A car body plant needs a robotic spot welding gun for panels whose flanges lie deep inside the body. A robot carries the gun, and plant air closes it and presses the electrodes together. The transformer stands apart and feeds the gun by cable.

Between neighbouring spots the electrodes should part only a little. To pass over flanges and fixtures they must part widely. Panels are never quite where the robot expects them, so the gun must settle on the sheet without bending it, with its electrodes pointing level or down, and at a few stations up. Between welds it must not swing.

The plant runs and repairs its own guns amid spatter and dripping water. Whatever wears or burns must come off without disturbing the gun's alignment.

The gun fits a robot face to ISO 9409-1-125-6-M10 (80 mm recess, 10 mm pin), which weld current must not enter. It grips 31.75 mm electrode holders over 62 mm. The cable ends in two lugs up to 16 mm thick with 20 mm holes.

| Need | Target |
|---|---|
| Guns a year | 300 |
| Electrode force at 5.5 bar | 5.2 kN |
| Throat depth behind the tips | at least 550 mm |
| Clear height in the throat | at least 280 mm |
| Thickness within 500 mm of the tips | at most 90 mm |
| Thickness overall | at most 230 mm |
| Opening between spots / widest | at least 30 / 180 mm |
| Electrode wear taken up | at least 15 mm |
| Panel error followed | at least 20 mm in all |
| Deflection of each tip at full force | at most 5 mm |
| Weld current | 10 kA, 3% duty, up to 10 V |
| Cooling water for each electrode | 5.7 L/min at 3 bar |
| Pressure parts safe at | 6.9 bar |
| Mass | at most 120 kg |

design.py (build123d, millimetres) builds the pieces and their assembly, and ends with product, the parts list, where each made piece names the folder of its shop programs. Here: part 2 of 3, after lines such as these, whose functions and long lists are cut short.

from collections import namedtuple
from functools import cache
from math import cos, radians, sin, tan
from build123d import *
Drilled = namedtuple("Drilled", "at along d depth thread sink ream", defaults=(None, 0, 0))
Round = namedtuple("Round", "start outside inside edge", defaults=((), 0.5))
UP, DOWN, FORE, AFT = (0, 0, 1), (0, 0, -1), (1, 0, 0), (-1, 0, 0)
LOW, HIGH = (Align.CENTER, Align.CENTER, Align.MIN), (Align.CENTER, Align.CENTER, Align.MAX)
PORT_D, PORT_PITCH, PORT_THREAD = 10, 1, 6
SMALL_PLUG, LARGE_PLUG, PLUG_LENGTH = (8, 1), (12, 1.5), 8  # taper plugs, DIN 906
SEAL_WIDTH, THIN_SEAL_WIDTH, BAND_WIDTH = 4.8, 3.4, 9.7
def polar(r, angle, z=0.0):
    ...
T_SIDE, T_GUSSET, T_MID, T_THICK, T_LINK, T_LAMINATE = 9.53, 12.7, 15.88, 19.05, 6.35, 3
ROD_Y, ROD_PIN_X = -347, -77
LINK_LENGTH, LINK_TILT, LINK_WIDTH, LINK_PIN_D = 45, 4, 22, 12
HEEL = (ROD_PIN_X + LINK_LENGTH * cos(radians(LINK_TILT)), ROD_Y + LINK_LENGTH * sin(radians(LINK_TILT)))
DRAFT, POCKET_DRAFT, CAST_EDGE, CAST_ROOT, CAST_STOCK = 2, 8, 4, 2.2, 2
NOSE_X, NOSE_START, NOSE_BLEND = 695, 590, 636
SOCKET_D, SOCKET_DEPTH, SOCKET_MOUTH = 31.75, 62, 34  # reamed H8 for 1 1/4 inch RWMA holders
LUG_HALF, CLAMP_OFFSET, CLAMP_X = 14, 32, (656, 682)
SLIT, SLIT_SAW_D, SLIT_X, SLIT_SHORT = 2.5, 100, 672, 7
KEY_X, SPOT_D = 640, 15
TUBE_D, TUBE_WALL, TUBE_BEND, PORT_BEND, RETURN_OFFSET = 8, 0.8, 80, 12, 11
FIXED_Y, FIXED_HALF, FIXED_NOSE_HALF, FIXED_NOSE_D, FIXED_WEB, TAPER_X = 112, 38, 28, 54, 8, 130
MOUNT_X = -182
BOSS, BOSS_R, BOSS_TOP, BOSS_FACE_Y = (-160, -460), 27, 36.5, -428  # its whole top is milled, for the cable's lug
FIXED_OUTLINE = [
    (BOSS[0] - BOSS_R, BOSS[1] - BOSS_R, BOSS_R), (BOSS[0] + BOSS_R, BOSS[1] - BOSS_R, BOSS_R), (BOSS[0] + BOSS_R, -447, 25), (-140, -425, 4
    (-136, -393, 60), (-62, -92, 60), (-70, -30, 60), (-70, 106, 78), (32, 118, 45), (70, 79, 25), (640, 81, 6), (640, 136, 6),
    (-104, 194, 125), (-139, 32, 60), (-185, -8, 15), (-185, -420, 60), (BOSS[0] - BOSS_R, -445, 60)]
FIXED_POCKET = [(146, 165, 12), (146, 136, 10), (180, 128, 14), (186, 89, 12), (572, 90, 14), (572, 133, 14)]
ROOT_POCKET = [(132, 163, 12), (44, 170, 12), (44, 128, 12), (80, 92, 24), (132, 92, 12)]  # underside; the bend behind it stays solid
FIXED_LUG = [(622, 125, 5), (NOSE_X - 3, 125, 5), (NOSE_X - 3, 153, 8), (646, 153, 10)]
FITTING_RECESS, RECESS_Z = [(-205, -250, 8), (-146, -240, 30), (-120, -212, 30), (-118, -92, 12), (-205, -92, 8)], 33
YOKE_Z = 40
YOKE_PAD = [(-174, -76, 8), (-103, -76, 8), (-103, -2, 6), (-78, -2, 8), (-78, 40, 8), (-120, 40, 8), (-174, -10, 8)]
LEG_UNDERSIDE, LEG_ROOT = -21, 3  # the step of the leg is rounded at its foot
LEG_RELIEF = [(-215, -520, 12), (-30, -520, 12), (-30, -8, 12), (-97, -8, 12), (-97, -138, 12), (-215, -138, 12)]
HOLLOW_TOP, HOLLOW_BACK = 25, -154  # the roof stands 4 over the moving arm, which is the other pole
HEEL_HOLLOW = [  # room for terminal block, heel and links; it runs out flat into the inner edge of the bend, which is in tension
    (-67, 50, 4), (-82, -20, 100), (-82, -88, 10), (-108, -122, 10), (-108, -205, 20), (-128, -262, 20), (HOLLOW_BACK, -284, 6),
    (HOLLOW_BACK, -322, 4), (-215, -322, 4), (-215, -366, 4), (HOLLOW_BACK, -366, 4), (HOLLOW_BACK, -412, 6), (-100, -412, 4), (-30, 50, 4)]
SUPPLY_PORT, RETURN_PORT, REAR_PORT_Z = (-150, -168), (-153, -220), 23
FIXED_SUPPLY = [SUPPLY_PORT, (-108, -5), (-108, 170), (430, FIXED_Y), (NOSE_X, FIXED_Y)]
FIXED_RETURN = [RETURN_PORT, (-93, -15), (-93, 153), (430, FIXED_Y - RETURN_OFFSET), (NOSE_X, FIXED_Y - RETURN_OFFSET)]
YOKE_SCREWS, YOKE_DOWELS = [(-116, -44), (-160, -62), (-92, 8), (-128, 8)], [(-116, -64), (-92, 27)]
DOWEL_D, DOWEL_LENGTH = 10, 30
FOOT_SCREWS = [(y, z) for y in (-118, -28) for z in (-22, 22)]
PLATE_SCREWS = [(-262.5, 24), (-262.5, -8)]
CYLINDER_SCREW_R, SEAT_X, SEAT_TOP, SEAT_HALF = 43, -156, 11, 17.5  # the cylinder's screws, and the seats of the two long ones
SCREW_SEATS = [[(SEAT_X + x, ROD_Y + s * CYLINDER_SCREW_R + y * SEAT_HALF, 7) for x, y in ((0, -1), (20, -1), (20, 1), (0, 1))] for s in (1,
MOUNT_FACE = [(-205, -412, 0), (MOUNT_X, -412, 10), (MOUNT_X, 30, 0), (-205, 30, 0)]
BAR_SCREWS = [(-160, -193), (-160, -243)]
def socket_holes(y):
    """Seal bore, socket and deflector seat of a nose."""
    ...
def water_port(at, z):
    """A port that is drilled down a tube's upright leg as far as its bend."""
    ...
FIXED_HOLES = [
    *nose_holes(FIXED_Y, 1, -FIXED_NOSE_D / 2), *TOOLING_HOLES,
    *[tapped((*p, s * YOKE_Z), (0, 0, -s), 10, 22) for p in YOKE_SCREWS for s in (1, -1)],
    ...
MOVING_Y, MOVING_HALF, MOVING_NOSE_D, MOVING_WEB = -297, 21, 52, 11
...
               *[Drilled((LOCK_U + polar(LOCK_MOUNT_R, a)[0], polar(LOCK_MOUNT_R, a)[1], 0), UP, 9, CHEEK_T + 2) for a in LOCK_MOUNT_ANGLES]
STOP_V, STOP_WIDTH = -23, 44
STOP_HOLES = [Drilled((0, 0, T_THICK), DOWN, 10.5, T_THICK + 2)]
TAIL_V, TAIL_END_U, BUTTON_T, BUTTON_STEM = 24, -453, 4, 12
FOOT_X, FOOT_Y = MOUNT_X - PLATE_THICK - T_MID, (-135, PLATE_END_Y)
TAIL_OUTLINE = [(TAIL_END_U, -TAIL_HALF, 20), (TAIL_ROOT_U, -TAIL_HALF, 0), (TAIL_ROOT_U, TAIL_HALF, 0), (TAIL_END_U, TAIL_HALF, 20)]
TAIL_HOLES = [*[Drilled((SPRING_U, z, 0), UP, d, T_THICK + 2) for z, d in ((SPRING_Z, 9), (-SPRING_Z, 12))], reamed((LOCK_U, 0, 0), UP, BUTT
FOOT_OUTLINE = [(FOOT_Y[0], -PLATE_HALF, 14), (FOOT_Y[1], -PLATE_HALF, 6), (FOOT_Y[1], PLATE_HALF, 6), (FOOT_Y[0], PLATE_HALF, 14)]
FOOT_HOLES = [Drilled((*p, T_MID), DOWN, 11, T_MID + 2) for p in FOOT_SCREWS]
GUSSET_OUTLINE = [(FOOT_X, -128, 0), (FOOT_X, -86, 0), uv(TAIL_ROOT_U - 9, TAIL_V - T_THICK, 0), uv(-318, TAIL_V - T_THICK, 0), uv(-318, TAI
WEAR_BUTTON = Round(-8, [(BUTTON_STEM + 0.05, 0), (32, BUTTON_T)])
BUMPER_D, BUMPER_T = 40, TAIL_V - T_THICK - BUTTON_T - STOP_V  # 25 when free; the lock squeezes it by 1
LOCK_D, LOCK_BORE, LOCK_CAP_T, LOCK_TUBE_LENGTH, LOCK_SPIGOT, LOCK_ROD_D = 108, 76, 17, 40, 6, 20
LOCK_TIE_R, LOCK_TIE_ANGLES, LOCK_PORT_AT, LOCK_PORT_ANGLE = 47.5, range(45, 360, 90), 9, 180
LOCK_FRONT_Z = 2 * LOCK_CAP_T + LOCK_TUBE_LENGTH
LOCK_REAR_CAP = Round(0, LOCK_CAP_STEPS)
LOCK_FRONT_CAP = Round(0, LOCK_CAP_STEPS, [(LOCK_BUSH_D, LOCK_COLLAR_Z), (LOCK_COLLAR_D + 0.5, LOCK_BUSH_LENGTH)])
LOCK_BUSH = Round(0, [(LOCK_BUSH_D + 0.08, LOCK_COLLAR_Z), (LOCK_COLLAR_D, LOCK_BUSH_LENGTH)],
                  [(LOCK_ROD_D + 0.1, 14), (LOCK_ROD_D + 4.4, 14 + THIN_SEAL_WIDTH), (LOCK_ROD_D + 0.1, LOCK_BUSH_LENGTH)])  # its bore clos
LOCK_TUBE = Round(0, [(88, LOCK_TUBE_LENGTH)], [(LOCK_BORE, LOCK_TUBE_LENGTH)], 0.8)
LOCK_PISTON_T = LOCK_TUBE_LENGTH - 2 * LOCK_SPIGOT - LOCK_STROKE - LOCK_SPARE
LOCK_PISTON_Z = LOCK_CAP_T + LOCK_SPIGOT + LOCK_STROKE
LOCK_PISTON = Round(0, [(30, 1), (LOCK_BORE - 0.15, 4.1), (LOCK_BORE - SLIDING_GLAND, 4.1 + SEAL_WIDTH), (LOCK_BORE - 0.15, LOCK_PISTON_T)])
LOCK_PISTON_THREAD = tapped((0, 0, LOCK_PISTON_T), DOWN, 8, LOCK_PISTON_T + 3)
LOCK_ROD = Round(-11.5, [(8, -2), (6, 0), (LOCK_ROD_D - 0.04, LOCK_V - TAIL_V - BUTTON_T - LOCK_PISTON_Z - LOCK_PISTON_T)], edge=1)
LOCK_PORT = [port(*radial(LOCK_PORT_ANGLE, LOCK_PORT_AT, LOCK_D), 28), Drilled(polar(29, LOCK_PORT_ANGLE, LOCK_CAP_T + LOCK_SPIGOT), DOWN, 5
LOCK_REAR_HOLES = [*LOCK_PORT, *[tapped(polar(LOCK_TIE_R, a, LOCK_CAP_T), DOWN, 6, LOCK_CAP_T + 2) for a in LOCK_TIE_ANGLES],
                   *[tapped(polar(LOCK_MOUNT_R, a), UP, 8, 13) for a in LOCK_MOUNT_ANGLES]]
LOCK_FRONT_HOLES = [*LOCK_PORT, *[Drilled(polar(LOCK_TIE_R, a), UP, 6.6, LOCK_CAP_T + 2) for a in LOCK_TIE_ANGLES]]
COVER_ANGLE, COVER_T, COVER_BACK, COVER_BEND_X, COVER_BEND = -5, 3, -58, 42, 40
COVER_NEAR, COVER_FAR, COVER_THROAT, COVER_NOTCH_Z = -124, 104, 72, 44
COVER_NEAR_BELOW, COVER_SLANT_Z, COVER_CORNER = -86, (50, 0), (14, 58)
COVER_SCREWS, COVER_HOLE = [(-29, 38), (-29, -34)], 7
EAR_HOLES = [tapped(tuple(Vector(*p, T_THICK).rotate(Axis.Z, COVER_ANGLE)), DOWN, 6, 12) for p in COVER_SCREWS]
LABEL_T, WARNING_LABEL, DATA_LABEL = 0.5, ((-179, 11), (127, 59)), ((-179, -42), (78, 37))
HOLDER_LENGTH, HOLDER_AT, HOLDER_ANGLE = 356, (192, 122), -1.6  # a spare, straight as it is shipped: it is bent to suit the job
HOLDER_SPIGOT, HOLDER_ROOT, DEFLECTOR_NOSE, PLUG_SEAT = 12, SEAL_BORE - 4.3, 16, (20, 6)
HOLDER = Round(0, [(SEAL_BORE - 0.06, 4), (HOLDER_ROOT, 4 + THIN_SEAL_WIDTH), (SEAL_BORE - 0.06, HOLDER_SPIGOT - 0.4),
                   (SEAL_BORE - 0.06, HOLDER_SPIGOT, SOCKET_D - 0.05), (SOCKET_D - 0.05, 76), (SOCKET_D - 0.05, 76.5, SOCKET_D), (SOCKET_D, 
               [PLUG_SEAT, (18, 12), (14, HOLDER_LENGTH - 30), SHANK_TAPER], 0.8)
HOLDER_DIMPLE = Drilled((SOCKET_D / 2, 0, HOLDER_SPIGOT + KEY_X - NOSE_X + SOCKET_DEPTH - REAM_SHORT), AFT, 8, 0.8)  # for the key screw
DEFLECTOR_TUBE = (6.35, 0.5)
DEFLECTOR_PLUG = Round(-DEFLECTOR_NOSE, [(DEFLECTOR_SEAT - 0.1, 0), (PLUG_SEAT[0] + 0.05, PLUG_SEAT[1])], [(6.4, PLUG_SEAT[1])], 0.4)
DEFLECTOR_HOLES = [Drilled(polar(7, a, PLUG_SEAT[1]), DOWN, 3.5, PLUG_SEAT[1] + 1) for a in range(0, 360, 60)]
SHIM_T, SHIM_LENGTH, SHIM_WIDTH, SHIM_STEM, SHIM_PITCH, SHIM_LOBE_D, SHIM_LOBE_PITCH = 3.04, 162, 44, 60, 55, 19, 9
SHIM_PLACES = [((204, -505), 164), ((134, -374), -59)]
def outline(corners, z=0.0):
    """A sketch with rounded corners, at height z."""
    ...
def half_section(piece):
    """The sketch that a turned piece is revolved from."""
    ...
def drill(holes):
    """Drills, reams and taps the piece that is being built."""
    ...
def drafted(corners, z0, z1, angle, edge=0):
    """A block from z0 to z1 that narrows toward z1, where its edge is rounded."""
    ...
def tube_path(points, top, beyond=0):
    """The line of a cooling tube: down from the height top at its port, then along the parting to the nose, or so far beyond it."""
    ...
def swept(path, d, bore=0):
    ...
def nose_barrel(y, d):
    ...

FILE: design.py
def nose_blend(y, d):
    """What rounds the square arm off toward its barrel."""
    with BuildPart() as ring:
        with BuildSketch(Plane.XY):
            Polygon((NOSE_START - 10, y + 46), (NOSE_BLEND + 10, y + d / 2 - 4), (NOSE_BLEND + 10, y + 70), (NOSE_START - 10, y + 70), align=None)
        revolve(axis=Axis((0, y, 0), FORE))
    return ring.part


def slit_centre(y, side):
    return (SLIT_X, y + side * (SLIT_SAW_D / 2 + SLIT_SHORT))


def machine_nose(y, side):
    """Slits the lug of the arm that is being built, and spot-faces it for the clamp screws."""
    x, far = slit_centre(y, side)
    with BuildSketch() as slit:
        with Locations((x + 30, far)):
            SlotCenterToCenter(60, SLIT_SAW_D)
    extrude(slit.sketch, amount=SLIT / 2, both=True, mode=Mode.SUBTRACT)
    with Locations(*[(x, y + side * CLAMP_OFFSET, 1 - LUG_HALF) for x in CLAMP_X]):
        Cylinder(SPOT_D / 2, 20, align=HIGH, mode=Mode.SUBTRACT)


def roots(part, *heights):
    """The long inside corners where a lug, hub or pad meets the faces at these heights, on both sides of the parting."""
    level = [e for e in part.edges() if e.length > 40 and e.bounding_box().size.Z < 1e-3 and round(abs(e.center().Z), 3) in heights]
    return [e for e in level if any(part.is_inside(e @ 0.5 + Vector(0, 0, (e @ 0.5).Z / 100) + Vector(UP).cross(e % 0.5) * s) for s in (1, -1))]


# ---------------------------------------------------------------- castings
@cache
def fixed_casting():
    """The fixed body as the pattern gives it, without its cores."""
    with BuildPart() as body:
        extrude(outline(FIXED_OUTLINE), amount=FIXED_HALF + 3, taper=DRAFT)
        with BuildSketch(Plane.XZ):
            add(outline([(-220, FIXED_HALF, 0), (TAPER_X, FIXED_HALF, 2000), (650, FIXED_NOSE_HALF, 0), (650, 60, 0), (-220, 60, 0)]))
        extrude(amount=600, both=True, mode=Mode.SUBTRACT)
        fillet([e for e in body.edges() if e.bounding_box().min.Z > 20 and len([f for f in body.faces() if f.normal_at().Z > 0.9 and e in f.edges()]) == 1], CAST_EDGE)
        add(drafted(FIXED_POCKET, FIXED_HALF + 1, FIXED_WEB, POCKET_DRAFT / 2, CAST_EDGE), mode=Mode.SUBTRACT)
        add(drafted(YOKE_PAD, FIXED_HALF - 2, YOKE_Z + CAST_STOCK, DRAFT))
        add(nose_blend(FIXED_Y, FIXED_NOSE_D), mode=Mode.SUBTRACT)
        add(drafted(FIXED_LUG, 0, LUG_HALF, DRAFT, 3))
        mirror(about=Plane.XY)
        add(nose_barrel(FIXED_Y, FIXED_NOSE_D))
        fillet(roots(body.part, LUG_HALF, FIXED_HALF), CAST_ROOT)
        add(drafted(ROOT_POCKET, -FIXED_HALF - 1, -FIXED_WEB, POCKET_DRAFT / 2, CAST_EDGE), mode=Mode.SUBTRACT)
        add(drafted(FITTING_RECESS, FIXED_HALF + 1, RECESS_Z, 25, 3), mode=Mode.SUBTRACT)
        add(drafted(LEG_RELIEF, -YOKE_Z - 5, LEG_UNDERSIDE - CAST_STOCK, 5, 3), mode=Mode.SUBTRACT)
    return body.part


def make_fixed_body():
    with BuildPart() as body:
        add(fixed_casting())
        extrude(outline(HEEL_HOLLOW, HOLLOW_TOP), amount=-70, mode=Mode.SUBTRACT)
        add([swept(tube_path(p, RECESS_Z), TUBE_D) for p in (FIXED_SUPPLY, FIXED_RETURN)], mode=Mode.SUBTRACT)
        with BuildPart(mode=Mode.SUBTRACT) as step:
            extrude(outline(LEG_RELIEF, LEG_UNDERSIDE), amount=-30)
            fillet(step.faces().sort_by(Axis.Z)[-1].edges(), LEG_ROOT)
        split(bisect_by=Plane.XY.offset(YOKE_Z), keep=Keep.BOTTOM)
        split(bisect_by=Plane.XY.offset(-YOKE_Z))
        extrude(outline(MOUNT_FACE), amount=50, both=True, mode=Mode.SUBTRACT)
        for seat in SCREW_SEATS:
            extrude(outline(seat, SEAT_TOP), amount=-40, mode=Mode.SUBTRACT)
        with Locations((BOSS[0], BOSS_FACE_Y, BOSS_TOP)):
            Box(3 * BOSS_R, 3 * BOSS_R, 10, align=(Align.CENTER, Align.MAX, Align.MIN), mode=Mode.SUBTRACT)
        machine_nose(FIXED_Y, 1)
        drill(FIXED_HOLES)
    return body.part


@cache
def moving_casting():
    """The moving arm as the pattern gives it, without its cores."""
    with BuildPart() as arm:
        add(drafted(MOVING_OUTLINE, 0, MOVING_HALF, DRAFT, 3))
        add(drafted(MOVING_POCKET, MOVING_HALF + 1, MOVING_WEB, POCKET_DRAFT * 2, CAST_EDGE), mode=Mode.SUBTRACT)
        add(drafted(HEEL_RECESS, MOVING_HALF + 1, HEEL_WEB, POCKET_DRAFT, 3), mode=Mode.SUBTRACT)
        for centre, r, half in (((0, 0), HUB_R, HUB_HALF), (HEEL, HEEL_R, HEEL_HALF)):
            with BuildSketch():
                with Locations(centre):
                    Circle(r)
            extrude(amount=half + CAST_STOCK, taper=DRAFT)
        add(nose_blend(MOVING_Y, MOVING_NOSE_D), mode=Mode.SUBTRACT)
        add(drafted(MOVING_LUG, 0, LUG_HALF, DRAFT, 3))
        mirror(about=Plane.XY)
        add(nose_barrel(MOVING_Y, MOVING_NOSE_D))
        fillet(roots(arm.part, LUG_HALF, MOVING_HALF), CAST_ROOT)
        with BuildSketch(Plane.XY.offset(MOVING_WEB)):
            with Locations(INLET_PORT, OUTLET_PORT):
                Circle(PORT_BOSS_D / 2)
        extrude(amount=PORT_Z - MOVING_WEB, taper=POCKET_DRAFT)
        feet = [e for e in arm.edges() for p in (INLET_PORT, OUTLET_PORT) if all(abs((e @ t - Vector(*p, (e @ t).Z)).length - PORT_BOSS_D / 2 + 0.75) < 0.85 for t in (0, 0.5, 1))]
        fillet([e for e in feet if 0 < e.bounding_box().max.Z < PORT_Z - 1], CAST_ROOT)
    return arm.part


def make_moving_arm():
    with BuildPart() as arm:
        add(moving_casting())
        add([swept(tube_path(p, PORT_Z), TUBE_D) for p in (MOVING_SUPPLY, MOVING_RETURN)], mode=Mode.SUBTRACT)
        for centre, r, half in (((0, 0), HUB_R, HUB_HALF), (HEEL, HEEL_R, HEEL_HALF)):
            with Locations((*centre, half + 5), (*centre, -half - 5)):
                Cylinder(r + 1, 10, mode=Mode.SUBTRACT)
        Cylinder(HUB_BORE / 2, 100, mode=Mode.SUBTRACT)
        for face in (SHUNT_FACE, PAD_FACE):
            extrude(outline(face), amount=30, both=True, mode=Mode.SUBTRACT)
        with Locations(NOSE_PLUG):
            Cylinder(NOSE_SPOT_D / 2, 5, align=LOW, mode=Mode.SUBTRACT)
        machine_nose(MOVING_Y, -1)
        drill(MOVING_HOLES)
    return arm.part


def cooling_tube(points, top, y):
    """What is left in the casting of a tube that ran out into prints at port and nose: the drills of port and socket cut its ends off."""
    with BuildPart() as tube:
        add(swept(tube_path(points, top), TUBE_D, TUBE_D - 2 * TUBE_WALL))
        drill([water_port(points[0], top), *socket_holes(y)])
    return tube.part


def make_fixed_supply_tube():
    return cooling_tube(FIXED_SUPPLY, RECESS_Z, FIXED_Y)


def make_fixed_return_tube():
    return cooling_tube(FIXED_RETURN, RECESS_Z, FIXED_Y)


def make_moving_supply_tube():
    return cooling_tube(MOVING_SUPPLY, PORT_Z, MOVING_Y)


def make_moving_return_tube():
    return cooling_tube(MOVING_RETURN, PORT_Z, MOVING_Y)


# ---------------------------------------------------------------- plates
def make_terminal_bar():
    with BuildPart() as bar:
        extrude(outline(BAR_OUTLINE), amount=BAR_T)
        extrude(outline(BLOCK_SEAT, BAR_T), amount=-BLOCK_SUNK, mode=Mode.SUBTRACT)
        drill(BAR_HOLES + BAR_TOOLING)
    return bar.part


def make_shunt_block():
    with BuildPart() as block:
        extrude(outline(BLOCK_OUTLINE), amount=BLOCK_T)
        drill(BLOCK_HOLES)
    return block.part


def make_side_plate():
    with BuildPart() as plate:
        extrude(outline(SIDE_OUTLINE), amount=T_SIDE)
    return plate.part


def ear(z, way):
    with BuildPart() as plate:
        extrude(outline(EAR_OUTLINE), amount=T_THICK)
        with Locations(Plane((0, 0, z), z_dir=way)):
            CounterBoreHole(EAR_BORE / 2, EAR_RECESS[0] / 2, EAR_RECESS[1])
        drill([h._replace(at=(*h.at[:2], z), along=(0, 0, -way[2])) for h in EAR_HOLES] + EAR_TOOLING)
    return plate.part


def make_upper_ear():
    return ear(T_THICK, UP)


def make_lower_ear():
    return ear(0, DOWN)


def make_robot_plate():
    with BuildPart() as plate:
        with BuildSketch():
            Rectangle(ROBOT_X[1] - ROBOT_X[0], 2 * INSIDE_HALF)
            Circle(ROBOT_BORE / 2, mode=Mode.SUBTRACT)
        extrude(amount=ROBOT_T)
        drill(ROBOT_HOLES)
    return plate.part


def make_lock_plate():
    with BuildPart() as plate:
        with BuildSketch():
            add(outline(CHEEK_OUTLINE))
            with Locations((SLOT_U, SPRING_Z)):
                SlotOverall(*SLOT, mode=Mode.SUBTRACT)
        extrude(amount=CHEEK_T)
        with Locations((SPRING_U, SPRING_Z)):
            Cylinder(MAIN_POCKET[0] / 2, MAIN_POCKET[1], align=LOW, mode=Mode.SUBTRACT)
        drill(CHEEK_HOLES)
    return plate.part


def make_stop_plate():
    with BuildPart() as plate:
        with BuildSketch():
            Rectangle(STOP_WIDTH, 2 * INSIDE_HALF)
        extrude(amount=T_THICK)
        drill(STOP_HOLES)
    return plate.part


def make_tail():
    with BuildPart() as plate:
        extrude(outline(TAIL_OUTLINE), amount=T_THICK)
        with Locations((SPRING_U, -SPRING_Z)):
            Cylinder(COUNTER_POCKET[0] / 2, COUNTER_POCKET[1], align=LOW, mode=Mode.SUBTRACT)
        drill(TAIL_HOLES)
    return plate.part


def make_tail_foot():
    with BuildPart() as plate:
        extrude(outline(FOOT_OUTLINE), amount=T_MID)
        drill(FOOT_HOLES)
    return plate.part


def make_tail_gusset():
    with BuildPart() as plate:
        extrude(outline(GUSSET_OUTLINE), amount=T_GUSSET)
    return plate.part


def make_mounting_plate():
    with BuildPart() as plate:
        extrude(outline(PLATE_OUTLINE), amount=-PLATE_THICK)
        with Locations((PLATE_STEP_Y, 0, -PLATE_THIN)):
            Box(200, 200, PLATE_THICK, align=(Align.MAX, Align.CENTER, Align.MAX), mode=Mode.SUBTRACT)
        for pocket in PLATE_POCKETS:
            extrude(outline(pocket), amount=-PLATE_POCKET_DEPTH, mode=Mode.SUBTRACT)
        with Locations((ROD_Y, 0)):
            Hole(PILOT_D / 2)
        drill(PLATE_HOLES)
    return plate.part


def make_yoke():
    with BuildPart() as plate:
        extrude(outline(YOKE_OUTLINE), amount=T_MID)
        Hole(PIVOT_D / 2)
        drill([*YOKE_HOLES, PIN_SCREW_HOLE])
    return plate.part


def make_link():
    with BuildPart() as link:
        with BuildSketch():
            with Locations((LINK_LENGTH / 2, 0)):
                SlotCenterToCenter(LINK_LENGTH, LINK_WIDTH)
        extrude(amount=T_LINK)
        drill(LINK_HOLES)
    return link.part


def flat_ring(bore, outside, thickness):
    with BuildPart() as disc:
        with BuildSketch():
            Circle(outside / 2)
            Circle(bore / 2, mode=Mode.SUBTRACT)
        extrude(amount=thickness)
    return disc.part


def make_insulating_disc():
    return flat_ring(DISC_BORE, DISC_D, DISC_T)


def make_insulating_washer():
    return flat_ring(*INSULATING_WASHER, T_LAMINATE)


def sawn_tube(outside, wall, length):
    with BuildPart() as tube:
        Cylinder(outside / 2, length, align=LOW)
        Hole(outside / 2 - wall)
    return tube.part


def make_bar_sleeve():
    return sawn_tube(*INSULATING_TUBE, BAR_SLEEVE_LENGTH)


def make_cable_sleeve():
    return sawn_tube(*INSULATING_TUBE, CABLE_SLEEVE_LENGTH)


def make_deflector_tube():
    return sawn_tube(*DEFLECTOR_TUBE, DEFLECTOR_NOSE + HOLDER_LENGTH)


def make_insulating_strip():
    with BuildPart() as strip:
        with BuildSketch():
            add(outline(STRIP_OUTLINE))
            for centre, d in STRIP_BORES.items():
                with Locations(centre):
                    Circle(d / 2, mode=Mode.SUBTRACT)
        extrude(amount=T_LAMINATE)
    return strip.part


def make_stop_pad():
    with BuildPart() as pad:
        with BuildSketch():
            add(outline(PAD_OUTLINE))
        extrude(amount=PAD_SIZE[2])
        drill(PAD_HOLES)
    return pad.part


def label(size):
    with BuildPart() as foil:
        with BuildSketch():
            RectangleRounded(*size, 1.5)
        extrude(amount=LABEL_T)
    return foil.part


def make_warning_label():
    return label(WARNING_LABEL[1])


def make_data_label():
    return label(DATA_LABEL[1])


def shim(middle_turn):
    """A T-shaped shim with four three-place slots; its stem points along x."""
    with BuildPart() as plate:
        with BuildSketch():
            Rectangle(SHIM_WIDTH, SHIM_LENGTH)
            with Locations((SHIM_STEM / 2, 0)):
                Rectangle(SHIM_STEM + SHIM_WIDTH, SHIM_WIDTH)
            for place, turn in (((0, SHIM_PITCH), 90), ((0, -SHIM_PITCH), 90), ((SHIM_PITCH - 2, 0), 0), ((0, 0), middle_turn)):
                with Locations(Location(place, turn)), GridLocations(SHIM_LOBE_PITCH, 0, 3, 1):
                    Circle(SHIM_LOBE_D / 2, mode=Mode.SUBTRACT)
        extrude(amount=SHIM_T)
    return plate.part


def make_cross_shim():
    return shim(0)


def make_line_shim():
    return shim(90)


def make_shunt_cover():
    r, top = COVER_BEND, INSIDE_HALF
    front = COVER_BEND_X + r
    with BuildPart() as cover:
        with BuildSketch(Plane.XZ.offset(-COVER_FAR)):
            add(outline([(COVER_BACK, -top - COVER_T, 0), (front + COVER_T, -top - COVER_T, r + COVER_T), (front + COVER_T, top + COVER_T, r + COVER_T), (COVER_BACK, top + COVER_T, 0),
                         (COVER_BACK, top, 0), (front, top, r), (front, -top, r), (COVER_BACK, -top, 0)]))
        extrude(amount=COVER_FAR - COVER_NEAR)
        with Locations((front, COVER_THROAT, 0)):
            Box(20, 100, 2 * COVER_NOTCH_Z, align=(Align.CENTER, Align.MIN, Align.CENTER), mode=Mode.SUBTRACT)
        extrude(outline([(COVER_BACK, COVER_CORNER[1], 0), (COVER_CORNER[0], COVER_FAR, 0), (COVER_BACK, COVER_FAR, 0)]), amount=100, both=True, mode=Mode.SUBTRACT)
        with BuildSketch(Plane.YZ):
            add(outline([(COVER_NEAR, COVER_SLANT_Z[0], 0), (COVER_NEAR, -100, 0), (COVER_NEAR_BELOW, -100, 0), (COVER_NEAR_BELOW, COVER_SLANT_Z[1], 0)]))
        extrude(amount=100, both=True, mode=Mode.SUBTRACT)
        with Locations(*COVER_SCREWS):
            Cylinder(COVER_HOLE / 2, 300, mode=Mode.SUBTRACT)
    return cover.part


# ---------------------------------------------------------------- turned pieces
def turned(piece, holes=()):
    with BuildPart() as part:
        revolve(half_section(piece), Axis.Z)
        if holes:
            drill(holes)
    return part.part

def make_barrel():
    with BuildPart() as barrel:
        revolve(half_section(BARREL), Axis.Z)
        with Locations(*PASSAGES):
            Hole(PASSAGE_D / 2)
        drill(BARREL_HOLES)
    return barrel.part


def make_rear_cap():
    with BuildPart() as cap:
        revolve(half_section(REAR_CAP), Axis.Z)
        with Locations(*[Plane(polar(TIE_R, a), z_dir=DOWN) for a in TIE_ANGLES]):
            CounterBoreHole(TIE_HOLE / 2, TIE_BORE[0] / 2, TIE_BORE[1])
        with Locations(*[polar(PASSAGE_R, a, BARREL_X - REAR_X) for a in AIR_WAYS]):
            Cylinder(PASSAGE_SEAL[0] / 2, 2 * PASSAGE_SEAL[1], mode=Mode.SUBTRACT)
        drill(REAR_CAP_HOLES)
    return cap.part


def make_front_cap():
    with BuildPart() as cap:
        revolve(half_section(FRONT_CAP), Axis.Z)
        with Locations(*[polar(TIE_R, a, FRONT_CAP.outside[4][1]) for a in TIE_ANGLES]):
            CounterBoreHole(TIE_HOLE / 2, TIE_BORE[0] / 2, TIE_BORE[1])
        with Locations(*[polar(PASSAGE_R, a, BARREL_END_X - FRONT_CAP_X) for a in AIR_WAYS]):
            Cylinder(PASSAGE_SEAL[0] / 2, 2 * PASSAGE_SEAL[1], mode=Mode.SUBTRACT)
        drill(FRONT_CAP_HOLES)
    return cap.part


def make_front_rod():
    with BuildPart() as rod:
        revolve(half_section(FRONT_ROD), Axis.Z)
        with Locations(*[(s * (TONGUE_HALF + 5), 0, FRONT_ROD_LENGTH) for s in (1, -1)]):
            Box(10, 30, 2 * TONGUE_LENGTH, mode=Mode.SUBTRACT)
        drill([FRONT_ROD_THREAD, FRONT_ROD_EYE])
    return rod.part


def make_separator():
    return turned(SEPARATOR)


def make_retract_sleeve():
    return turned(SLEEVE, SLEEVE_HOLES)


def make_sleeve_head():
    return turned(SLEEVE_HEAD)


def make_sleeve_flange():
    return turned(SLEEVE_FLANGE)


def make_rear_piston():
    return turned(REAR_PISTON)


def make_front_piston():
    return turned(FRONT_PISTON)


def make_rear_rod():
    return turned(REAR_ROD, [*REAR_ROD_HOLES, REAR_ROD_PLUG])


def make_rod_bush():
    return turned(ROD_BUSH)


def make_port_plug():
    return turned(PORT_PLUG)


def make_link_pin():
    return turned(LINK_PIN)


def make_heel_sleeve():
    return turned(HEEL_SLEEVE)


def make_heel_bush():
    return turned(HEEL_BUSH)


def make_pivot_pin():
    return turned(PIVOT_PIN, [PIN_KEY_HOLE])


def make_pivot_sleeve():
    return turned(PIVOT_SLEEVE)


def make_pivot_bushing():
    return turned(PIVOT_BUSHING)


def make_equalizer_pin():
    return turned(EQUALIZER_PIN, EQUALIZER_PIN_HOLES)


def make_ear_bush():
    return turned(EAR_BUSH)


def make_wear_button():
    return turned(WEAR_BUTTON)


def make_lock_rear_cap():
    return turned(LOCK_REAR_CAP, LOCK_REAR_HOLES)


def make_lock_front_cap():
    return turned(LOCK_FRONT_CAP, LOCK_FRONT_HOLES)


def make_lock_bush():
    return turned(LOCK_BUSH)


def make_lock_tube():
    return turned(LOCK_TUBE)


def make_lock_piston():
    return turned(LOCK_PISTON, [LOCK_PISTON_THREAD])


def make_lock_rod():
    return turned(LOCK_ROD)


def make_electrode_holder():
    return turned(HOLDER, [HOLDER_DIMPLE])


def make_deflector_plug():
    return turned(DEFLECTOR_PLUG, DEFLECTOR_HOLES)


def make_outlet_stub():
    return turned(OUTLET_STUB)


def make_lug_bush():
    return turned(LUG_BUSH)


def make_flange_insulator():
    return turned(FLANGE_INSULATOR, FLANGE_INSULATOR_HOLES)


def make_flange_sleeve():
    return turned(FLANGE_SLEEVE)


def make_pin_bush():
    return turned(PIN_BUSH)


def make_spring_guide():
    return turned(SPRING_GUIDE)


def coil(spring):
    wire, outside, _, _, fitted = spring
    with BuildPart() as tube:
        Cylinder(outside / 2, fitted, align=LOW)
        Hole(outside / 2 - wire)
    return tube.part


def make_main_spring():
    return coil(MAIN_SPRING)


def make_counter_spring():
    return coil(COUNTER_SPRING)


# ---------------------------------------------------------------- bought parts
FLATS = {8: 13, 10: 16, 12: 18, 16: 24}


def hexagon(flats, z0, z1, mode=Mode.ADD):
    with BuildSketch(Plane.XY.offset(z0)) as sketch:
        RegularPolygon(flats / 2, 6, major_radius=False)
    extrude(sketch.sketch, amount=z1 - z0, mode=mode)


@cache
def socket_screw(d, length):
    head, key = {6: (10, 5), 8: (13, 6), 10: (16, 8)}[d]
    with BuildPart() as screw:
        revolve(half_section(Round(-length, [(d, 0), (head, d)])), Axis.Z)
        hexagon(key, 0.45 * d, d, Mode.SUBTRACT)
    return screw.part


@cache
def button_screw(d, length):
    head, high, key = {6: (10.5, 3.3, 4), 8: (14, 4.4, 5), 10: (17.5, 5.5, 6)}[d]
    with BuildPart() as screw:
        with BuildSketch(Plane.XZ):
            with BuildLine():
                Polyline((0.22 * head, high), (0, high), (0, -length), (d / 2, -length), (d / 2, 0), (head / 2, 0), (head / 2, 0.15 * high))
                RadiusArc((head / 2, 0.15 * high), (0.22 * head, high), -0.55 * head)
            make_face()
        revolve(axis=Axis.Z)
        hexagon(key, 0.35 * high, high, Mode.SUBTRACT)
    return screw.part


@cache
def sunk_screw(length):
    with BuildPart() as screw:
        Cone(5, 11.2, 6.2, align=HIGH)
        Cylinder(5, length, align=HIGH)
        hexagon(6, -4.4, 0, Mode.SUBTRACT)
    return screw.part


@cache
def set_screw(d, length):
    with BuildPart() as screw:
        revolve(half_section(Round(-length, [(d, 0)], edge=0.6)), Axis.Z)
        hexagon(d / 2, -0.39 * d, 0, Mode.SUBTRACT)
    return screw.part


@cache
def dog_screw(d, length, dog_d, dog_length):
    with BuildPart() as screw:
        revolve(half_section(Round(-length, [(dog_d, dog_length - length), (d, 0)], edge=0.2)), Axis.Z)
        hexagon(d / 2, -0.4 * d, 0, Mode.SUBTRACT)
    return screw.part


def taper_plug(size):
    return set_screw(size[0], PLUG_LENGTH)


def breather():
    """Its sintered filter is drawn as an open bore"""
    with BuildPart() as plug:
        add(taper_plug(LARGE_PLUG))
        Hole(2.9)
    return plug.part


@cache
def hex_bolt(d, length):
    with BuildPart() as bolt:
        hexagon(FLATS[d], 0, {10: 6.4, 12: 7.5}[d])
        Cylinder(d / 2, length, align=HIGH)
    return bolt.part


@cache
def nut(d, high):
    with BuildPart() as part:
        hexagon(FLATS[d], 0, high)
        Hole(d / 2)
    return part.part


def piston_nut():
    with BuildPart() as part:
        hexagon(FLATS[STUD[0]], 0, 14.8)
        Cylinder(11, 19.6, align=LOW)
        Hole(STUD[0] / 2)
    return part.part


def dome_nut():
    with BuildPart() as part:
        hexagon(FLATS[10], 0, 8)
        Cylinder(7.6, 12.4, align=LOW)
        with Locations((0, 0, 12.4)):
            Sphere(7.6)
        Cylinder(5, 12, align=LOW, mode=Mode.SUBTRACT)
    return part.part


@cache
def ring(bore, outside, high):
    with BuildPart() as part:
        Cylinder(outside / 2, high, align=LOW)
        Hole(bore / 2)
    return part.part


@cache
def o_ring(bore, cord):
    with BuildPart() as part:
        Torus((bore + cord) / 2, cord / 2)
    return part.part


@cache
def open_ring(bore, outside, high, gap):
    """Circlips, E-clips and wear bands."""
    with BuildPart() as part:
        add(ring(bore, outside, high))
        Box(outside, gap, high, align=(Align.MIN, Align.CENTER, Align.MIN), mode=Mode.SUBTRACT)
    return part.part


def locknut():
    with BuildPart() as part:
        revolve(half_section(Round(0, [(45, LOCKNUT_H)], [(PIVOT_THREAD[0], LOCKNUT_H)])), Axis.Z)
        with PolarLocations(22.5, 4):
            Box(4, 5, 20, mode=Mode.SUBTRACT)
    return part.part


def stop_ring():
    with BuildPart() as part:
        revolve(half_section(STOP_RING), Axis.Z)
        Box(STOP_RING_D, 24, 2 * BARREL_LENGTH, align=(Align.MIN, Align.CENTER, Align.CENTER), mode=Mode.SUBTRACT)
    return part.part


@cache
def disc_spring(bore, outside, thickness, high):
    """A disc spring or conical washer, as high as it is when fitted."""
    r, rim = bore / 2, outside / 2
    with BuildPart() as part:
        with BuildSketch(Plane.XZ):
            Polygon((rim, 0), (rim, thickness), (r + 3, high), (r, high), (r, high - thickness), (rim - 2, 0), align=None)
        revolve(axis=Axis.Z)
    return part.part


@cache
def flange_screw():
    """Its origin is under the plain washer."""
    outside, thickness = FLANGE_WASHER
    with BuildPart() as screw:
        Cylinder(outside / 2, thickness, align=LOW)
        add(Pos(0, 0, thickness) * disc_spring(*FLANGE_CONE))
        add(Pos(0, 0, thickness + FLANGE_CONE[3]) * socket_screw(*FLANGE_SCREW))
    return screw.part


def bumper():
    with BuildPart() as part:
        revolve(half_section(Round(-30, [(10, 0), (BUMPER_D, BUMPER_T)], edge=1)), Axis.Z)
    return part.part


def arch(inner, outer, end):
    return outline([(outer, end, 0), (outer, SHUNT_CENTRE_Y + outer, outer), (-outer, SHUNT_CENTRE_Y + outer, outer), (-outer, end, 0), (-inner, end, 0),
                    (-inner, SHUNT_CENTRE_Y + inner, inner), (inner, SHUNT_CENTRE_Y + inner, inner), (inner, end, 0)])


def shunt():
    """Copper leaves, press-welded solid at both ends, with an insulating protector leaf inside and out. To change it, the outer bolts come out, a key through
    their holes slackens the inner screws, and the slotted end slides off these and is drawn round the hub. The leaves are drawn in bundles"""
    pitch = (SHUNT_T + SHUNT_GAP) / SHUNT_BUNDLES
    with BuildPart() as strap:
        extrude(arch(SHUNT_X, SHUNT_X + SHUNT_T, SHUNT_END_Y), amount=SHUNT_WIDTH / 2, both=True)
        gaps = [arch(SHUNT_X + k * pitch - SHUNT_GAP, SHUNT_X + k * pitch, SHUNT_SOLID_Y).face() for k in range(1, SHUNT_BUNDLES)]
        extrude(gaps, amount=SHUNT_WIDTH, both=True, mode=Mode.SUBTRACT)
        with Locations(*[(0, y, 0) for y in SHUNT_BOLTS_Y]):
            Cylinder(5.5, 4 * SHUNT_X, rotation=(0, 90, 0), mode=Mode.SUBTRACT)
        with Locations((-SHUNT_X, SHUNT_BOLTS_Y[0], 0)):
            Box(4 * SHUNT_T, -SHUNT_END_Y, 11, align=(Align.CENTER, Align.MAX, Align.CENTER), mode=Mode.SUBTRACT)
    return strap.part


SPOUT_LENGTH, FITTING_BORE, CAP_LENGTH = 17, 6.5, 15
SHORT_FITTING, LONG_FITTING = 33, 77  # from the port's face to the end of the spout
TALL_ELBOW, SHORT_ELBOW = (33, 38), (10, 24)  # height and reach of the spout


def barbs():
    """The grooves behind the barbs of a spout that ends at z = 0."""
    r = SPOUT_D / 2
    with BuildPart() as grooves:
        with BuildSketch(Plane.XZ):
            with Locations((0, -3), (0, -8)):
                Polygon((r - 0.6, 0), (r, -3.5), (r + 0.5, -3.5), (r + 0.5, 0), align=None)
        revolve(axis=Axis.Z)
    return grooves.part


def straight_fitting(length):
    neck = length - SPOUT_LENGTH - 10
    with BuildPart() as fitting:
        revolve(half_section(Round(-PORT_THREAD, [(PORT_D, 0), (12, length - SPOUT_LENGTH), (SPOUT_D, length)])), Axis.Z)
        hexagon(16, max(neck - 12, 1), neck)
        hexagon(14, neck + 2, neck + 8)
        add(Pos(0, 0, length) * barbs(), mode=Mode.SUBTRACT)
        Cylinder(FITTING_BORE / 2, 3 * length, mode=Mode.SUBTRACT)
    return fitting.part


def elbow(high, reach, flats):
    with BuildPart() as fitting:
        Cylinder(PORT_D / 2, PORT_THREAD, align=HIGH)
        Cylinder(6, high, align=LOW)
        with BuildSketch(Plane.YZ):
            with Locations((0, high)):
                Circle(SPOUT_D / 2)
        extrude(amount=reach)
        if high > flats:  # a square head on a hexagon stem, with a nut on its spout
            hexagon(flats, 1.5, high - 20)
            with Locations((0, 0, high + flats / 2)):
                Box(flats, flats, flats + 8, align=HIGH)
            with BuildSketch(Plane.YZ.offset(12)):
                with Locations((0, high)):
                    RegularPolygon(8, 6, major_radius=False)
            extrude(amount=9)
        else:
            hexagon(flats, 1.5, high + 0.48 * flats)
        add(facing((reach, 0, high), FORE) * barbs(), mode=Mode.SUBTRACT)
        drill([Drilled((0, 0, -PORT_THREAD), UP, FITTING_BORE, high + PORT_THREAD + 2), Drilled((reach, 0, high), AFT, FITTING_BORE - 0.2, reach)])
    return fitting.part


def tube_elbow():
    with BuildPart() as fitting:
        Cylinder(PORT_D / 2, PORT_THREAD, align=HIGH)
        Box(16, 14, 14, align=LOW)
        with Locations((8, 0, 7)):
            Cylinder(SPOUT_D / 2 + 0.03, 10, rotation=(0, 90, 0), mode=Mode.SUBTRACT)
        drill([Drilled((0, 0, -PORT_THREAD), UP, 5, 7 + PORT_THREAD), Drilled((8, 0, 7), AFT, 5.5, 8)])
    return fitting.part


def dust_cap():
    with BuildPart() as cap:
        revolve(half_section(Round(2 - CAP_LENGTH, [(13.5, 2)], [(SPOUT_D, 0), (0, 2)], 0.8)), Axis.Z)
    return cap.part


def facing(at, way, across=None):
    """The place of a part whose z points that way."""
    return Plane(at, x_dir=across, z_dir=way).location


def in_mouth(hole, sunk=0):
    """The place of a screw that goes into this hole."""
    return facing(Vector(hole.at) + Vector(hole.along) * sunk, -Vector(hole.along))


if __name__ == "__main__":
    GUN = Pos(0, 0, OUTSIDE_HALF)
    BRACKET = GUN * Rot(0, 0, BRACKET_ANGLE)
    COVER = GUN * Rot(0, 0, COVER_ANGLE)
    CYLINDER = GUN * facing((0, ROD_Y, 0), FORE, UP)
    LOCK = BRACKET * facing((LOCK_U, LOCK_V, 0), (0, -1, 0), FORE)
    LOCK_FRONT = LOCK * facing((0, 0, LOCK_FRONT_Z), DOWN, FORE)
    FLANGE = GUN * facing((sum(ROBOT_X) / 2, ROBOT_FACE, 0), (0, -1, 0), FORE)
    SPARE = GUN * facing((*HOLDER_AT, FIXED_WEB + SOCKET_D / 2), polar(-1, HOLDER_ANGLE), DOWN) * Pos(0, 0, -HOLDER_LENGTH)
    PAD = GUN * facing((*PAD_SEAT, 0), polar(1, PAD_ANGLE), polar(1, PAD_ANGLE + 90))
    BOTH = (1, -1)

    def station(x):
        return CYLINDER * Pos(0, 0, x)

    def round_barrel(x, angle, r=BARREL_D / 2 - 1):
        return station(x) * facing(polar(r, angle), polar(1, angle))

    def grooves(x, piece, root):
        """The middle of each groove with this root diameter, in a piece that stands at x."""
        return [x + (before[1] + step[1]) / 2 for steps in (piece.outside, piece.inside) for before, step in zip(steps, steps[1:]) if step[0] == root]

    def across(v, u=0, z=0, way=-1):
        return BRACKET * facing((u, v, z), (0, way, 0), FORE)

    def level(z, side, at=(0, 0)):
        return GUN * facing((*at, side * z), (0, 0, side), FORE)

    def spout(size):
        return facing((size[1], 0, size[0]), FORE)

    main_floor, counter_floor = LOCK_V + CHEEK_T - MAIN_POCKET[1], TAIL_V - COUNTER_POCKET[1]
    main_seat, counter_seat = main_floor + MAIN_SPRING[4], counter_floor + COUNTER_SPRING[4]
    main_washer, tail_back, front_piston_x = main_seat + SPRING_GUIDE.outside[-1][1], TAIL_V - T_THICK, FRONT_ROD_X - PISTON_T
    water_elbows = [GUN * Pos(*p, RECESS_Z) * Rot(0, 0, 195) for p in (SUPPLY_PORT, RETURN_PORT)]
    air_elbows = [station(REAR_X) * facing(polar(BARREL_D / 2, a, REAR_PORT_AT), polar(1, a), DOWN) for a in (RETRACT_FORWARD_ANGLE, *AIR_WAYS)]
    long_fittings = [*[cap * in_mouth(LOCK_PORT[0]) for cap in (LOCK, LOCK_FRONT)], GUN * facing((MOUNT_X, RETURN_PORT[1], REAR_PORT_Z), AFT)]
    inlet, outlet = GUN * Pos(*INLET_PORT, PORT_Z), GUN * Pos(*OUTLET_PORT, PORT_Z) * Rot(0, 0, OUTLET_ANGLE)
    caps = [*[p * spout(TALL_ELBOW) for p in water_elbows], *[p * spout(SHORT_ELBOW) for p in air_elbows], *[p * Pos(0, 0, LONG_FITTING) for p in long_fittings], inlet * Pos(0, 0, SHORT_FITTING)]
    shunt_bolts = [GUN * facing((x, y, 0), FORE) for x in (-SHUNT_X, SHUNT_X + SHUNT_T) for y in SHUNT_BOLTS_Y]
    insulators = [level(BOSS_TOP, 1, BOSS), *[level(-BAR_BOTTOM, -1, p) for p in (BOSS, *BAR_SCREWS)]]
    insulator_faces = [p * Pos(0, 0, T_LAMINATE) for p in insulators]
    clamp_faces = [p * Pos(0, 0, HEAVY_WASHER[2] + CONE_WASHER[3]) for p in insulator_faces]
    link_pins = [(ROD_PIN_X, ROD_Y), HEEL]
    cover_screws = [COVER * facing((*p, s * (INSIDE_HALF + COVER_T)), (0, 0, s)) for s in BOTH for p in COVER_SCREWS]
    noses = [(FIXED_Y, 1, FIXED_NOSE_D), (MOVING_Y, -1, MOVING_NOSE_D)]
    washer_6, washer_8, washer_10, dowel = ring(6.4, 12, 1.6), ring(8.4, 16, 1.6), ring(10.5, 20, 2), turned(Round(0, [(DOWEL_D, DOWEL_LENGTH)], edge=1))
    side_plate, yoke, link, disc = make_side_plate(), make_yoke(), make_link(), make_insulating_disc()
    button, red_cap = make_wear_button(), dust_cap()

    assembly = Compound(children=[
        *[GUN * Pos(0, 0, z) * side_plate for z in (-OUTSIDE_HALF, INSIDE_HALF)],  # Side plate
        GUN * Pos(0, 0, EAR_Z) * make_upper_ear(),  # Upper ear-1
        GUN * Pos(0, 0, -INSIDE_HALF) * make_lower_ear(),  # Lower ear-1
        FLANGE * make_robot_plate(),  # Robot plate-1
        FLANGE * make_flange_insulator(),  # Flange insulator-1
        FLANGE * Pos(*ROBOT_PIN) * make_pin_bush(),  # Pin bush-1
        FLANGE * Pos(*ROBOT_PIN, -FLANGE_GAP - ROBOT_PIN_LENGTH) * dowel,  # Flange pin-1
        *[FLANGE * Pos(*p, ROBOT_T) * make_flange_sleeve() for p in ROBOT_SCREWS],  # Flange sleeve
        *[FLANGE * Pos(*p, ROBOT_T + T_LAMINATE) * flange_screw() for p in ROBOT_SCREWS],  # Flange screw
        across(LOCK_V + CHEEK_T) * make_lock_plate(),  # Lock plate-1
        across(STOP_V, LOCK_U) * make_stop_plate(),  # Stop plate-1
        *[level(EAR_Z, s) * make_ear_bush() for s in BOTH],  # Ear bush
        across(STOP_V, LOCK_U, way=1) * bumper(),  # Bumper-1
        across(STOP_V - T_THICK - 2, LOCK_U) * dome_nut(),  # Dome nut-1
        BRACKET * Pos(*WARNING_LABEL[0], OUTSIDE_HALF) * make_warning_label(),  # Warning label-1
        BRACKET * Pos(*DATA_LABEL[0], OUTSIDE_HALF) * make_data_label(),  # Data label-1
        COVER * make_shunt_cover(),  # Shunt cover-1
        *[p * washer_6 for p in cover_screws],  # Washer M6
        *[p * Pos(0, 0, 1.6) * button_screw(6, 12) for p in cover_screws],  # Cover screw
        LOCK * make_lock_rear_cap(),  # Lock rear cap-1
        LOCK_FRONT * make_lock_front_cap(),  # Lock front cap-1
        LOCK_FRONT * make_lock_bush(),  # Lock bush-1
        LOCK * Pos(0, 0, LOCK_CAP_T) * make_lock_tube(),  # Lock tube-1
        LOCK * Pos(0, 0, LOCK_PISTON_Z) * make_lock_piston(),  # Lock piston-1
        LOCK * Pos(0, 0, LOCK_PISTON_Z + LOCK_PISTON_T) * make_lock_rod(),  # Lock rod-1
        *[cap * Pos(0, 0, LOCK_CAP_T + 2.95) * o_ring(72.5, 2) for cap in (LOCK, LOCK_FRONT)],  # Lock tube seal
        LOCK * Pos(0, 0, LOCK_PISTON_Z + 4.1 + SEAL_WIDTH / 2) * o_ring(70, 3.5),  # Lock piston seal-1
        LOCK_FRONT * Pos(0, 0, 15.7) * o_ring(19.5, 2.5),  # Lock rod seal-1
        *[LOCK * Pos(polar(LOCK_TIE_R, a, LOCK_FRONT_Z)) * socket_screw(6, 70) for a in LOCK_TIE_ANGLES],  # Lock tie screw
        *[LOCK * facing(polar(LOCK_MOUNT_R, a, -CHEEK_T), DOWN) * socket_screw(8, 30) for a in LOCK_MOUNT_ANGLES],  # Lock mounting screw
        across(main_floor, SPRING_U, SPRING_Z, 1) * make_main_spring(),  # Main spring-1
        across(main_seat, SPRING_U, SPRING_Z, 1) * make_spring_guide(),  # Spring guide-1
        across(counter_floor, SPRING_U, -SPRING_Z, 1) * make_counter_spring(),  # Counter spring-1
        across(main_washer + 17, SPRING_U, SPRING_Z, 1) * turned(Round(-260, [(8, 0)])),  # Main spring rod-1
        across(LOCK_V + CHEEK_T + 12, SPRING_U, -SPRING_Z, 1) * turned(Round(-190, [(8, 0)])),  # Counter spring rod-1
        *[across(v, SPRING_U, z, 1) * ring(8.4, 24, 2) for v, z in ((main_washer, SPRING_Z), (counter_seat, -SPRING_Z))],  # Spring washer
        across(tail_back, SPRING_U, SPRING_Z) * washer_8,  # Washer M8-1
        *[across(v, SPRING_U, SPRING_Z, 1) * nut(8, 6.8) for v in (tail_back - 8.4, TAIL_V, main_washer + 2, main_washer + 8.8)],  # Nut M8
        *[across(v, SPRING_U, -SPRING_Z, 1) * nut(8, 6.8) for v in (counter_seat + 2, counter_seat + 8.8, LOCK_V - 6.8, LOCK_V + CHEEK_T)],  # Nut M8
        GUN * make_fixed_body(),  # Fixed body-1
        GUN * make_fixed_supply_tube(),  # Fixed supply tube-1
        GUN * make_fixed_return_tube(),  # Fixed return tube-1
        GUN * make_moving_arm(),  # Moving arm-1
        GUN * make_moving_supply_tube(),  # Moving supply tube-1
        GUN * make_moving_return_tube(),  # Moving return tube-1
        *[GUN * facing((x, y + s * CLAMP_OFFSET, 1 - LUG_HALF), DOWN) * socket_screw(8, 25) for y, s, _ in noses for x in CLAMP_X],  # Clamp screw
        *[GUN * facing((KEY_X, y, 1 - d / 2), DOWN) * set_screw(8, 10) for y, _, d in noses],  # Key screw

        *[GUN * in_mouth(h, 1) * taper_plug(SMALL_PLUG) for h in (FIXED_HOLES[-1], MOVING_HOLES[-1])],  # Water plug
        *[GUN * in_mouth(h, 0.5) * taper_plug(SMALL_PLUG) for h in WEB_PLUGS],  # Web plug
        GUN * Pos(NOSE_PLUG) * button_screw(8, 8),  # Nose plug-1
        *[p * elbow(*TALL_ELBOW, 19) for p in water_elbows],  # Water elbow
        inlet * straight_fitting(SHORT_FITTING),  # Water inlet-1
        outlet * tube_elbow(),  # Outlet elbow-1
        outlet * facing((3, 0, 7), FORE) * make_outlet_stub(),  # Outlet stub-1
        *[p * elbow(*SHORT_ELBOW, 14) for p in air_elbows],  # Air elbow
        *[p * straight_fitting(LONG_FITTING) for p in long_fittings],  # Long fitting
        *[p * red_cap for p in caps],  # Dust cap
        SPARE * make_electrode_holder(),  # Electrode holder-1
        SPARE * Pos(0, 0, 4 + THIN_SEAL_WIDTH / 2) * o_ring(26.5, 2.5),  # Holder seal-1
        SPARE * make_deflector_plug(),  # Deflector plug-1
        SPARE * Pos(0, 0, -DEFLECTOR_NOSE) * make_deflector_tube(),  # Deflector tube-1
        PAD * make_stop_pad(),  # Stop pad-1
        PAD * Pos(0, 0, PAD_SIZE[2] + 2) * hex_bolt(10, 30),  # Stop bolt-1
        GUN * Pos(0, 0, BAR_BOTTOM) * make_terminal_bar(),  # Terminal bar-1
        GUN * facing((BLOCK_X - BLOCK_T, 0, 0), FORE, (0, 1, 0)) * make_shunt_block(),  # Shunt block-1
        GUN * Pos(0, 0, BAR_TOP) * make_insulating_strip(),  # Insulating strip-1
        GUN * Pos(*BOSS, BAR_BOTTOM) * make_cable_sleeve(),  # Cable sleeve-1
        *[GUN * Pos(*p, BAR_BOTTOM) * make_bar_sleeve() for p in BAR_SCREWS],  # Bar sleeve
        *[p * make_lug_bush() for p in insulators[:2]],  # Lug bush
        *[p * make_insulating_washer() for p in insulators[2:]],  # Insulating washer
        *[p * ring(*HEAVY_WASHER) for p in insulator_faces],  # Washer M12
        *[p * Pos(0, 0, HEAVY_WASHER[2]) * disc_spring(*CONE_WASHER) for p in insulator_faces],  # Conical washer M12
        *[p * nut(12, 10.8) for p in clamp_faces[:2]],  # Cable nut
        GUN * Pos(*BOSS, CABLE_STUD_TOP) * turned(Round(-CABLE_STUD, [(12, 0)])),  # Cable bolt-1
        *[p * hex_bolt(12, 45) for p in clamp_faces[2:]],  # Bar bolt
        GUN * shunt(),  # Shunt-1
        *[p * washer_10 for p in (*shunt_bolts, PAD * Pos(0, 0, PAD_SIZE[2]), across(STOP_V - T_THICK, LOCK_U))],  # Washer M10
        *[p * Pos(0, 0, 2) * button_screw(10, 30) for p in shunt_bolts[:2]],  # Shunt screw
        *[p * Pos(0, 0, 2) * hex_bolt(10, 30) for p in shunt_bolts[2:]],  # Shunt bolt
        *[GUN * Pos(0, 0, z) * yoke for z in (YOKE_Z, -YOKE_Z - T_MID)],  # Yoke
        *[level(YOKE_Z + T_MID, s, p) * socket_screw(10, 35) for s in BOTH for p in YOKE_SCREWS],  # Yoke screw
        *[level(YOKE_Z - DOWEL_LENGTH / 2, s, p) * dowel for s in BOTH for p in YOKE_DOWELS],  # Dowel
        GUN * make_pivot_pin(),  # Pivot pin-1
        GUN * in_mouth(PIN_KEY_HOLE, PIN_KEY_HOLE.depth - PIN_SCREW[1]) * dog_screw(*PIN_SCREW),  # Pin screw-1
        GUN * make_pivot_sleeve(),  # Pivot sleeve-1
        *[level(SLEEVE_END, s) * Rot(180, 0, 0) * make_pivot_bushing() for s in BOTH],  # Pivot bushing
        *[level(z, s) * disc for z in (HUB_HALF + DISC_T, HUB_HALF) for s in BOTH],  # Insulating disc
        *[level(YOKE_Z + T_MID, s) * disc_spring(*DISC_SPRING) for s in BOTH],  # Disc spring
        *[level(YOKE_Z + T_MID + DISC_SPRING[3], s) * locknut() for s in BOTH],  # Pivot nut
        *[level(PIVOT_HALF, s) * ring(*END_SHIM) for s in BOTH],  # End shim
        GUN * make_equalizer_pin(),  # Equalizer pin-1
        *[level(EQUALIZER_HALF, s) * ring(8.4, 24, 2) for s in BOTH],  # Keeper
        *[level(EQUALIZER_HALF + 2, s) * button_screw(8, 16) for s in BOTH],  # Keeper screw
        GUN * facing((MOUNT_X, 0, 0), FORE, (0, 1, 0)) * make_mounting_plate(),  # Mounting plate-1
        *[GUN * facing((PLATE_X, *p), AFT) * socket_screw(10, 35) for p in PLATE_SCREWS],  # Plate screw
        GUN * facing((FOOT_X, 0, 0), FORE, (0, 1, 0)) * make_tail_foot(),  # Tail foot-1
        across(TAIL_V) * make_tail(),  # Tail-1
        GUN * Pos(0, 0, -T_GUSSET / 2) * make_tail_gusset(),  # Tail gusset-1
        *[across(v, LOCK_U, way=way) * button for v, way in ((TAIL_V, 1), (tail_back, -1))],  # Wear button
        *[GUN * facing((FOOT_X, *p), AFT) * socket_screw(10, 65) for p in FOOT_SCREWS],  # Foot screw
        *[station(MOUNT_X - 0.1) * Pos(s * CYLINDER_SCREW_R, 0) * sunk_screw(35) for s in BOTH],  # Short cylinder screw
        *[station(SEAT_X) * Pos(0, s * CYLINDER_SCREW_R) * socket_screw(10, 60) for s in BOTH],  # Long cylinder screw
        station(BARREL_X) * make_barrel(),  # Barrel-1
        station(REAR_X) * make_rear_cap(),  # Rear cap-1
        station(FRONT_CAP_X) * make_front_cap(),  # Front cap-1
        *[station(REAR_X + TIE_BORE[1]) * facing(polar(TIE_R, a), DOWN) * socket_screw(6, 35) for a in TIE_ANGLES],  # Rear cap screw
        *[station(FRONT_CAP_X + FRONT_CAP.outside[4][1] - TIE_BORE[1]) * Pos(polar(TIE_R, a)) * socket_screw(6, 30) for a in TIE_ANGLES],  # Front cap screw
        *[round_barrel(REAR_X + REAR_PORT_AT, a) * taper_plug(LARGE_PLUG) for a in (*RADIAL_ANGLES, SPARE_ANGLE)],  # Cap plug
        *[round_barrel(FRONT_CAP_X + FRONT_PORT_AT, a) * taper_plug(LARGE_PLUG) for a in FRONT_PLUG_ANGLES],  # Cap plug
        round_barrel(FRONT_CAP_X + FRONT_PORT_AT, BREATHER_ANGLE) * breather(),  # Breather-1
        *[round_barrel(WAIST_X, a) * taper_plug(LARGE_PLUG) for a in RADIAL_ANGLES],  # Barrel plug
        *[round_barrel(SEPARATOR_SCREW_X, a, SEPARATOR_NECK / 2 + SEPARATOR_SCREW[1]) * dog_screw(*SEPARATOR_SCREW) for a in RADIAL_ANGLES],  # Separator screw
        *[round_barrel(x, a, BARREL_D / 2 - PLUG_T) * make_port_plug() for a, x in PLUGGED],  # Port plug
        *[station(x) * Pos(polar(PASSAGE_R, a)) * o_ring(8, 1.5) for x in (BARREL_X - PASSAGE_SEAL[1] / 2, BARREL_END_X + PASSAGE_SEAL[1] / 2) for a in AIR_WAYS],  # Passage seal
        station(SEPARATOR_X) * make_separator(),  # Separator-1
        station(BARREL_X) * stop_ring(),  # Separator ring-1
        station(SLEEVE_X) * make_retract_sleeve(),  # Retract sleeve-1
        station(SLEEVE_X + HEAD_Z) * make_sleeve_head(),  # Sleeve head-1
        station(SLEEVE_X + FLANGE_Z) * make_sleeve_flange(),  # Sleeve flange-1
        *[station(SLEEVE_X + z) * open_ring(RING_ROOT - 7.6, RING_ROOT, RING_T, 24) for z in (HEAD_Z - RING_T, FLANGE_END)],  # Sleeve ring
        station(REAR_PISTON_X) * make_rear_piston(),  # Rear piston-1
        station(front_piston_x) * make_front_piston(),  # Front piston-1
        station(REAR_ROD_X) * make_rear_rod(),  # Rear rod-1
        station(REAR_ROD_X) * in_mouth(REAR_ROD_PLUG, 0.5) * taper_plug(SMALL_PLUG),  # Rod plug-1
        station(FRONT_ROD_X) * make_front_rod(),  # Front rod-1
        station(REAR_PISTON_X + NUT_SEAT) * Rot(180, 0, 0) * piston_nut(),  # Piston nut-1
        *[station(x) * o_ring(119, 3.5) for x in (*grooves(FRONT_CAP_X, FRONT_CAP, CAP_ROOT), *grooves(front_piston_x, FRONT_PISTON, SEAL_ROOT))],  # Bore seal
        *[station(x) * o_ring(117, 3.5) for x in (*grooves(REAR_X, REAR_CAP, REAR_CAP_ROOT), *grooves(SLEEVE_X, SLEEVE, REAR_SEAL_ROOT))],  # Rear bore seal
        station(*grooves(SEPARATOR_X, SEPARATOR, SEPARATOR_ROOT)) * o_ring(120, 2.5),  # Separator seal-1
        *[station(x) * o_ring(104, 3.5) for x in (*grooves(SLEEVE_X + HEAD_Z, SLEEVE_HEAD, INSERT_SEAL_ROOT), *grooves(SLEEVE_X + FLANGE_Z, SLEEVE_FLANGE, INSERT_SEAL_ROOT))],  # Head seal
        station(REAR_PISTON_X + 21 + SEAL_WIDTH / 2) * o_ring(99, 3.5),  # Rear piston seal-1
        *[station(x) * o_ring(24.5, 3.5) for at in ((FRONT_CAP_X, FRONT_CAP), (SEPARATOR_X, SEPARATOR), (SLEEVE_X + FLANGE_Z, SLEEVE_FLANGE)) for x in grooves(*at, ROD_SEAL_ROOT)],  # Rod seal
        *[station(x) * o_ring(15.5, 2) for at in ((front_piston_x, FRONT_PISTON), (REAR_PISTON_X, REAR_PISTON)) for x in grooves(*at, STUD_SEAL_ROOT)],  # Stud seal
        station(front_piston_x + 3.1) * open_ring(BAND_ROOT, BORE - 0.06, 9.5, 3),  # Wear band-1
        *[station(x - 4.75) * open_ring(REAR_BAND_ROOT, REAR_BORE - 0.06, 9.5, 3) for x in grooves(SLEEVE_X, SLEEVE, REAR_BAND_ROOT)],  # Sleeve wear band
        station(REAR_PISTON_X + 6.1) * open_ring(SLEEVE_BORE - 3, SLEEVE_BORE - 0.06, 9.5, 3),  # Rear wear band-1
        station(FRONT_CAP_X + BUSH_Z) * make_rod_bush(),  # Rod bush-1
        station(FRONT_CAP_X + SCRAPER_Z) * ring(ROD_D + 0.02, 31.8, 3),  # Scraper-1
        station(FRONT_CAP_X + SCRAPER_Z + 3) * open_ring(27.5, 33.7, 1.2, 8),  # Scraper ring-1
        *[GUN * Pos(ROD_PIN_X, ROD_Y, z) * Rot(0, 0, LINK_TILT) * link for z in (LINK_Z, -LINK_Z - T_LINK)],  # Link
        *[GUN * Pos(*p, PIN_HEAD_Z) * make_link_pin() for p in link_pins],  # Link pin
        *[GUN * Pos(*p, PIN_HEAD_Z - PIN_GRIP - 1.25) * open_ring(10, 20, 1.2, 8.6) for p in link_pins],  # Link clip
        *[GUN * Pos(*p, -EYE_BUSH[2] / 2) * ring(*EYE_BUSH) for p in link_pins],  # Eye bush
        *[level(HEEL_HALF, s, HEEL) * Rot(180, 0, 0) * make_heel_bush() for s in BOTH],  # Heel bush
        GUN * Pos(*HEEL) * make_heel_sleeve(),  # Heel sleeve-1
        Location(*SHIM_PLACES[0]) * make_cross_shim(),  # Cross shim-1
        Location(*SHIM_PLACES[1]) * make_line_shim(),  # Line shim-1
    ])

    ORANGE, ARM_COLOUR, BRIGHT, DARK = "#e2621f paint", "#6f5a4c", "aluminium", "#57535a"
    STEEL, ALUMINIUM, ALLOY = "mild steel S235", "aluminium 6061-T6", "alloy steel 42CrMo4"
    LAMINATE = "phenolic laminate"
    ARM_ALLOY = "phosphor bronze"

    def made(material, finish, *names, **more):
        return {n: {"folder": n.lower().replace(" ", "_"), "material": material, "finish": finish, **more} for n in names}
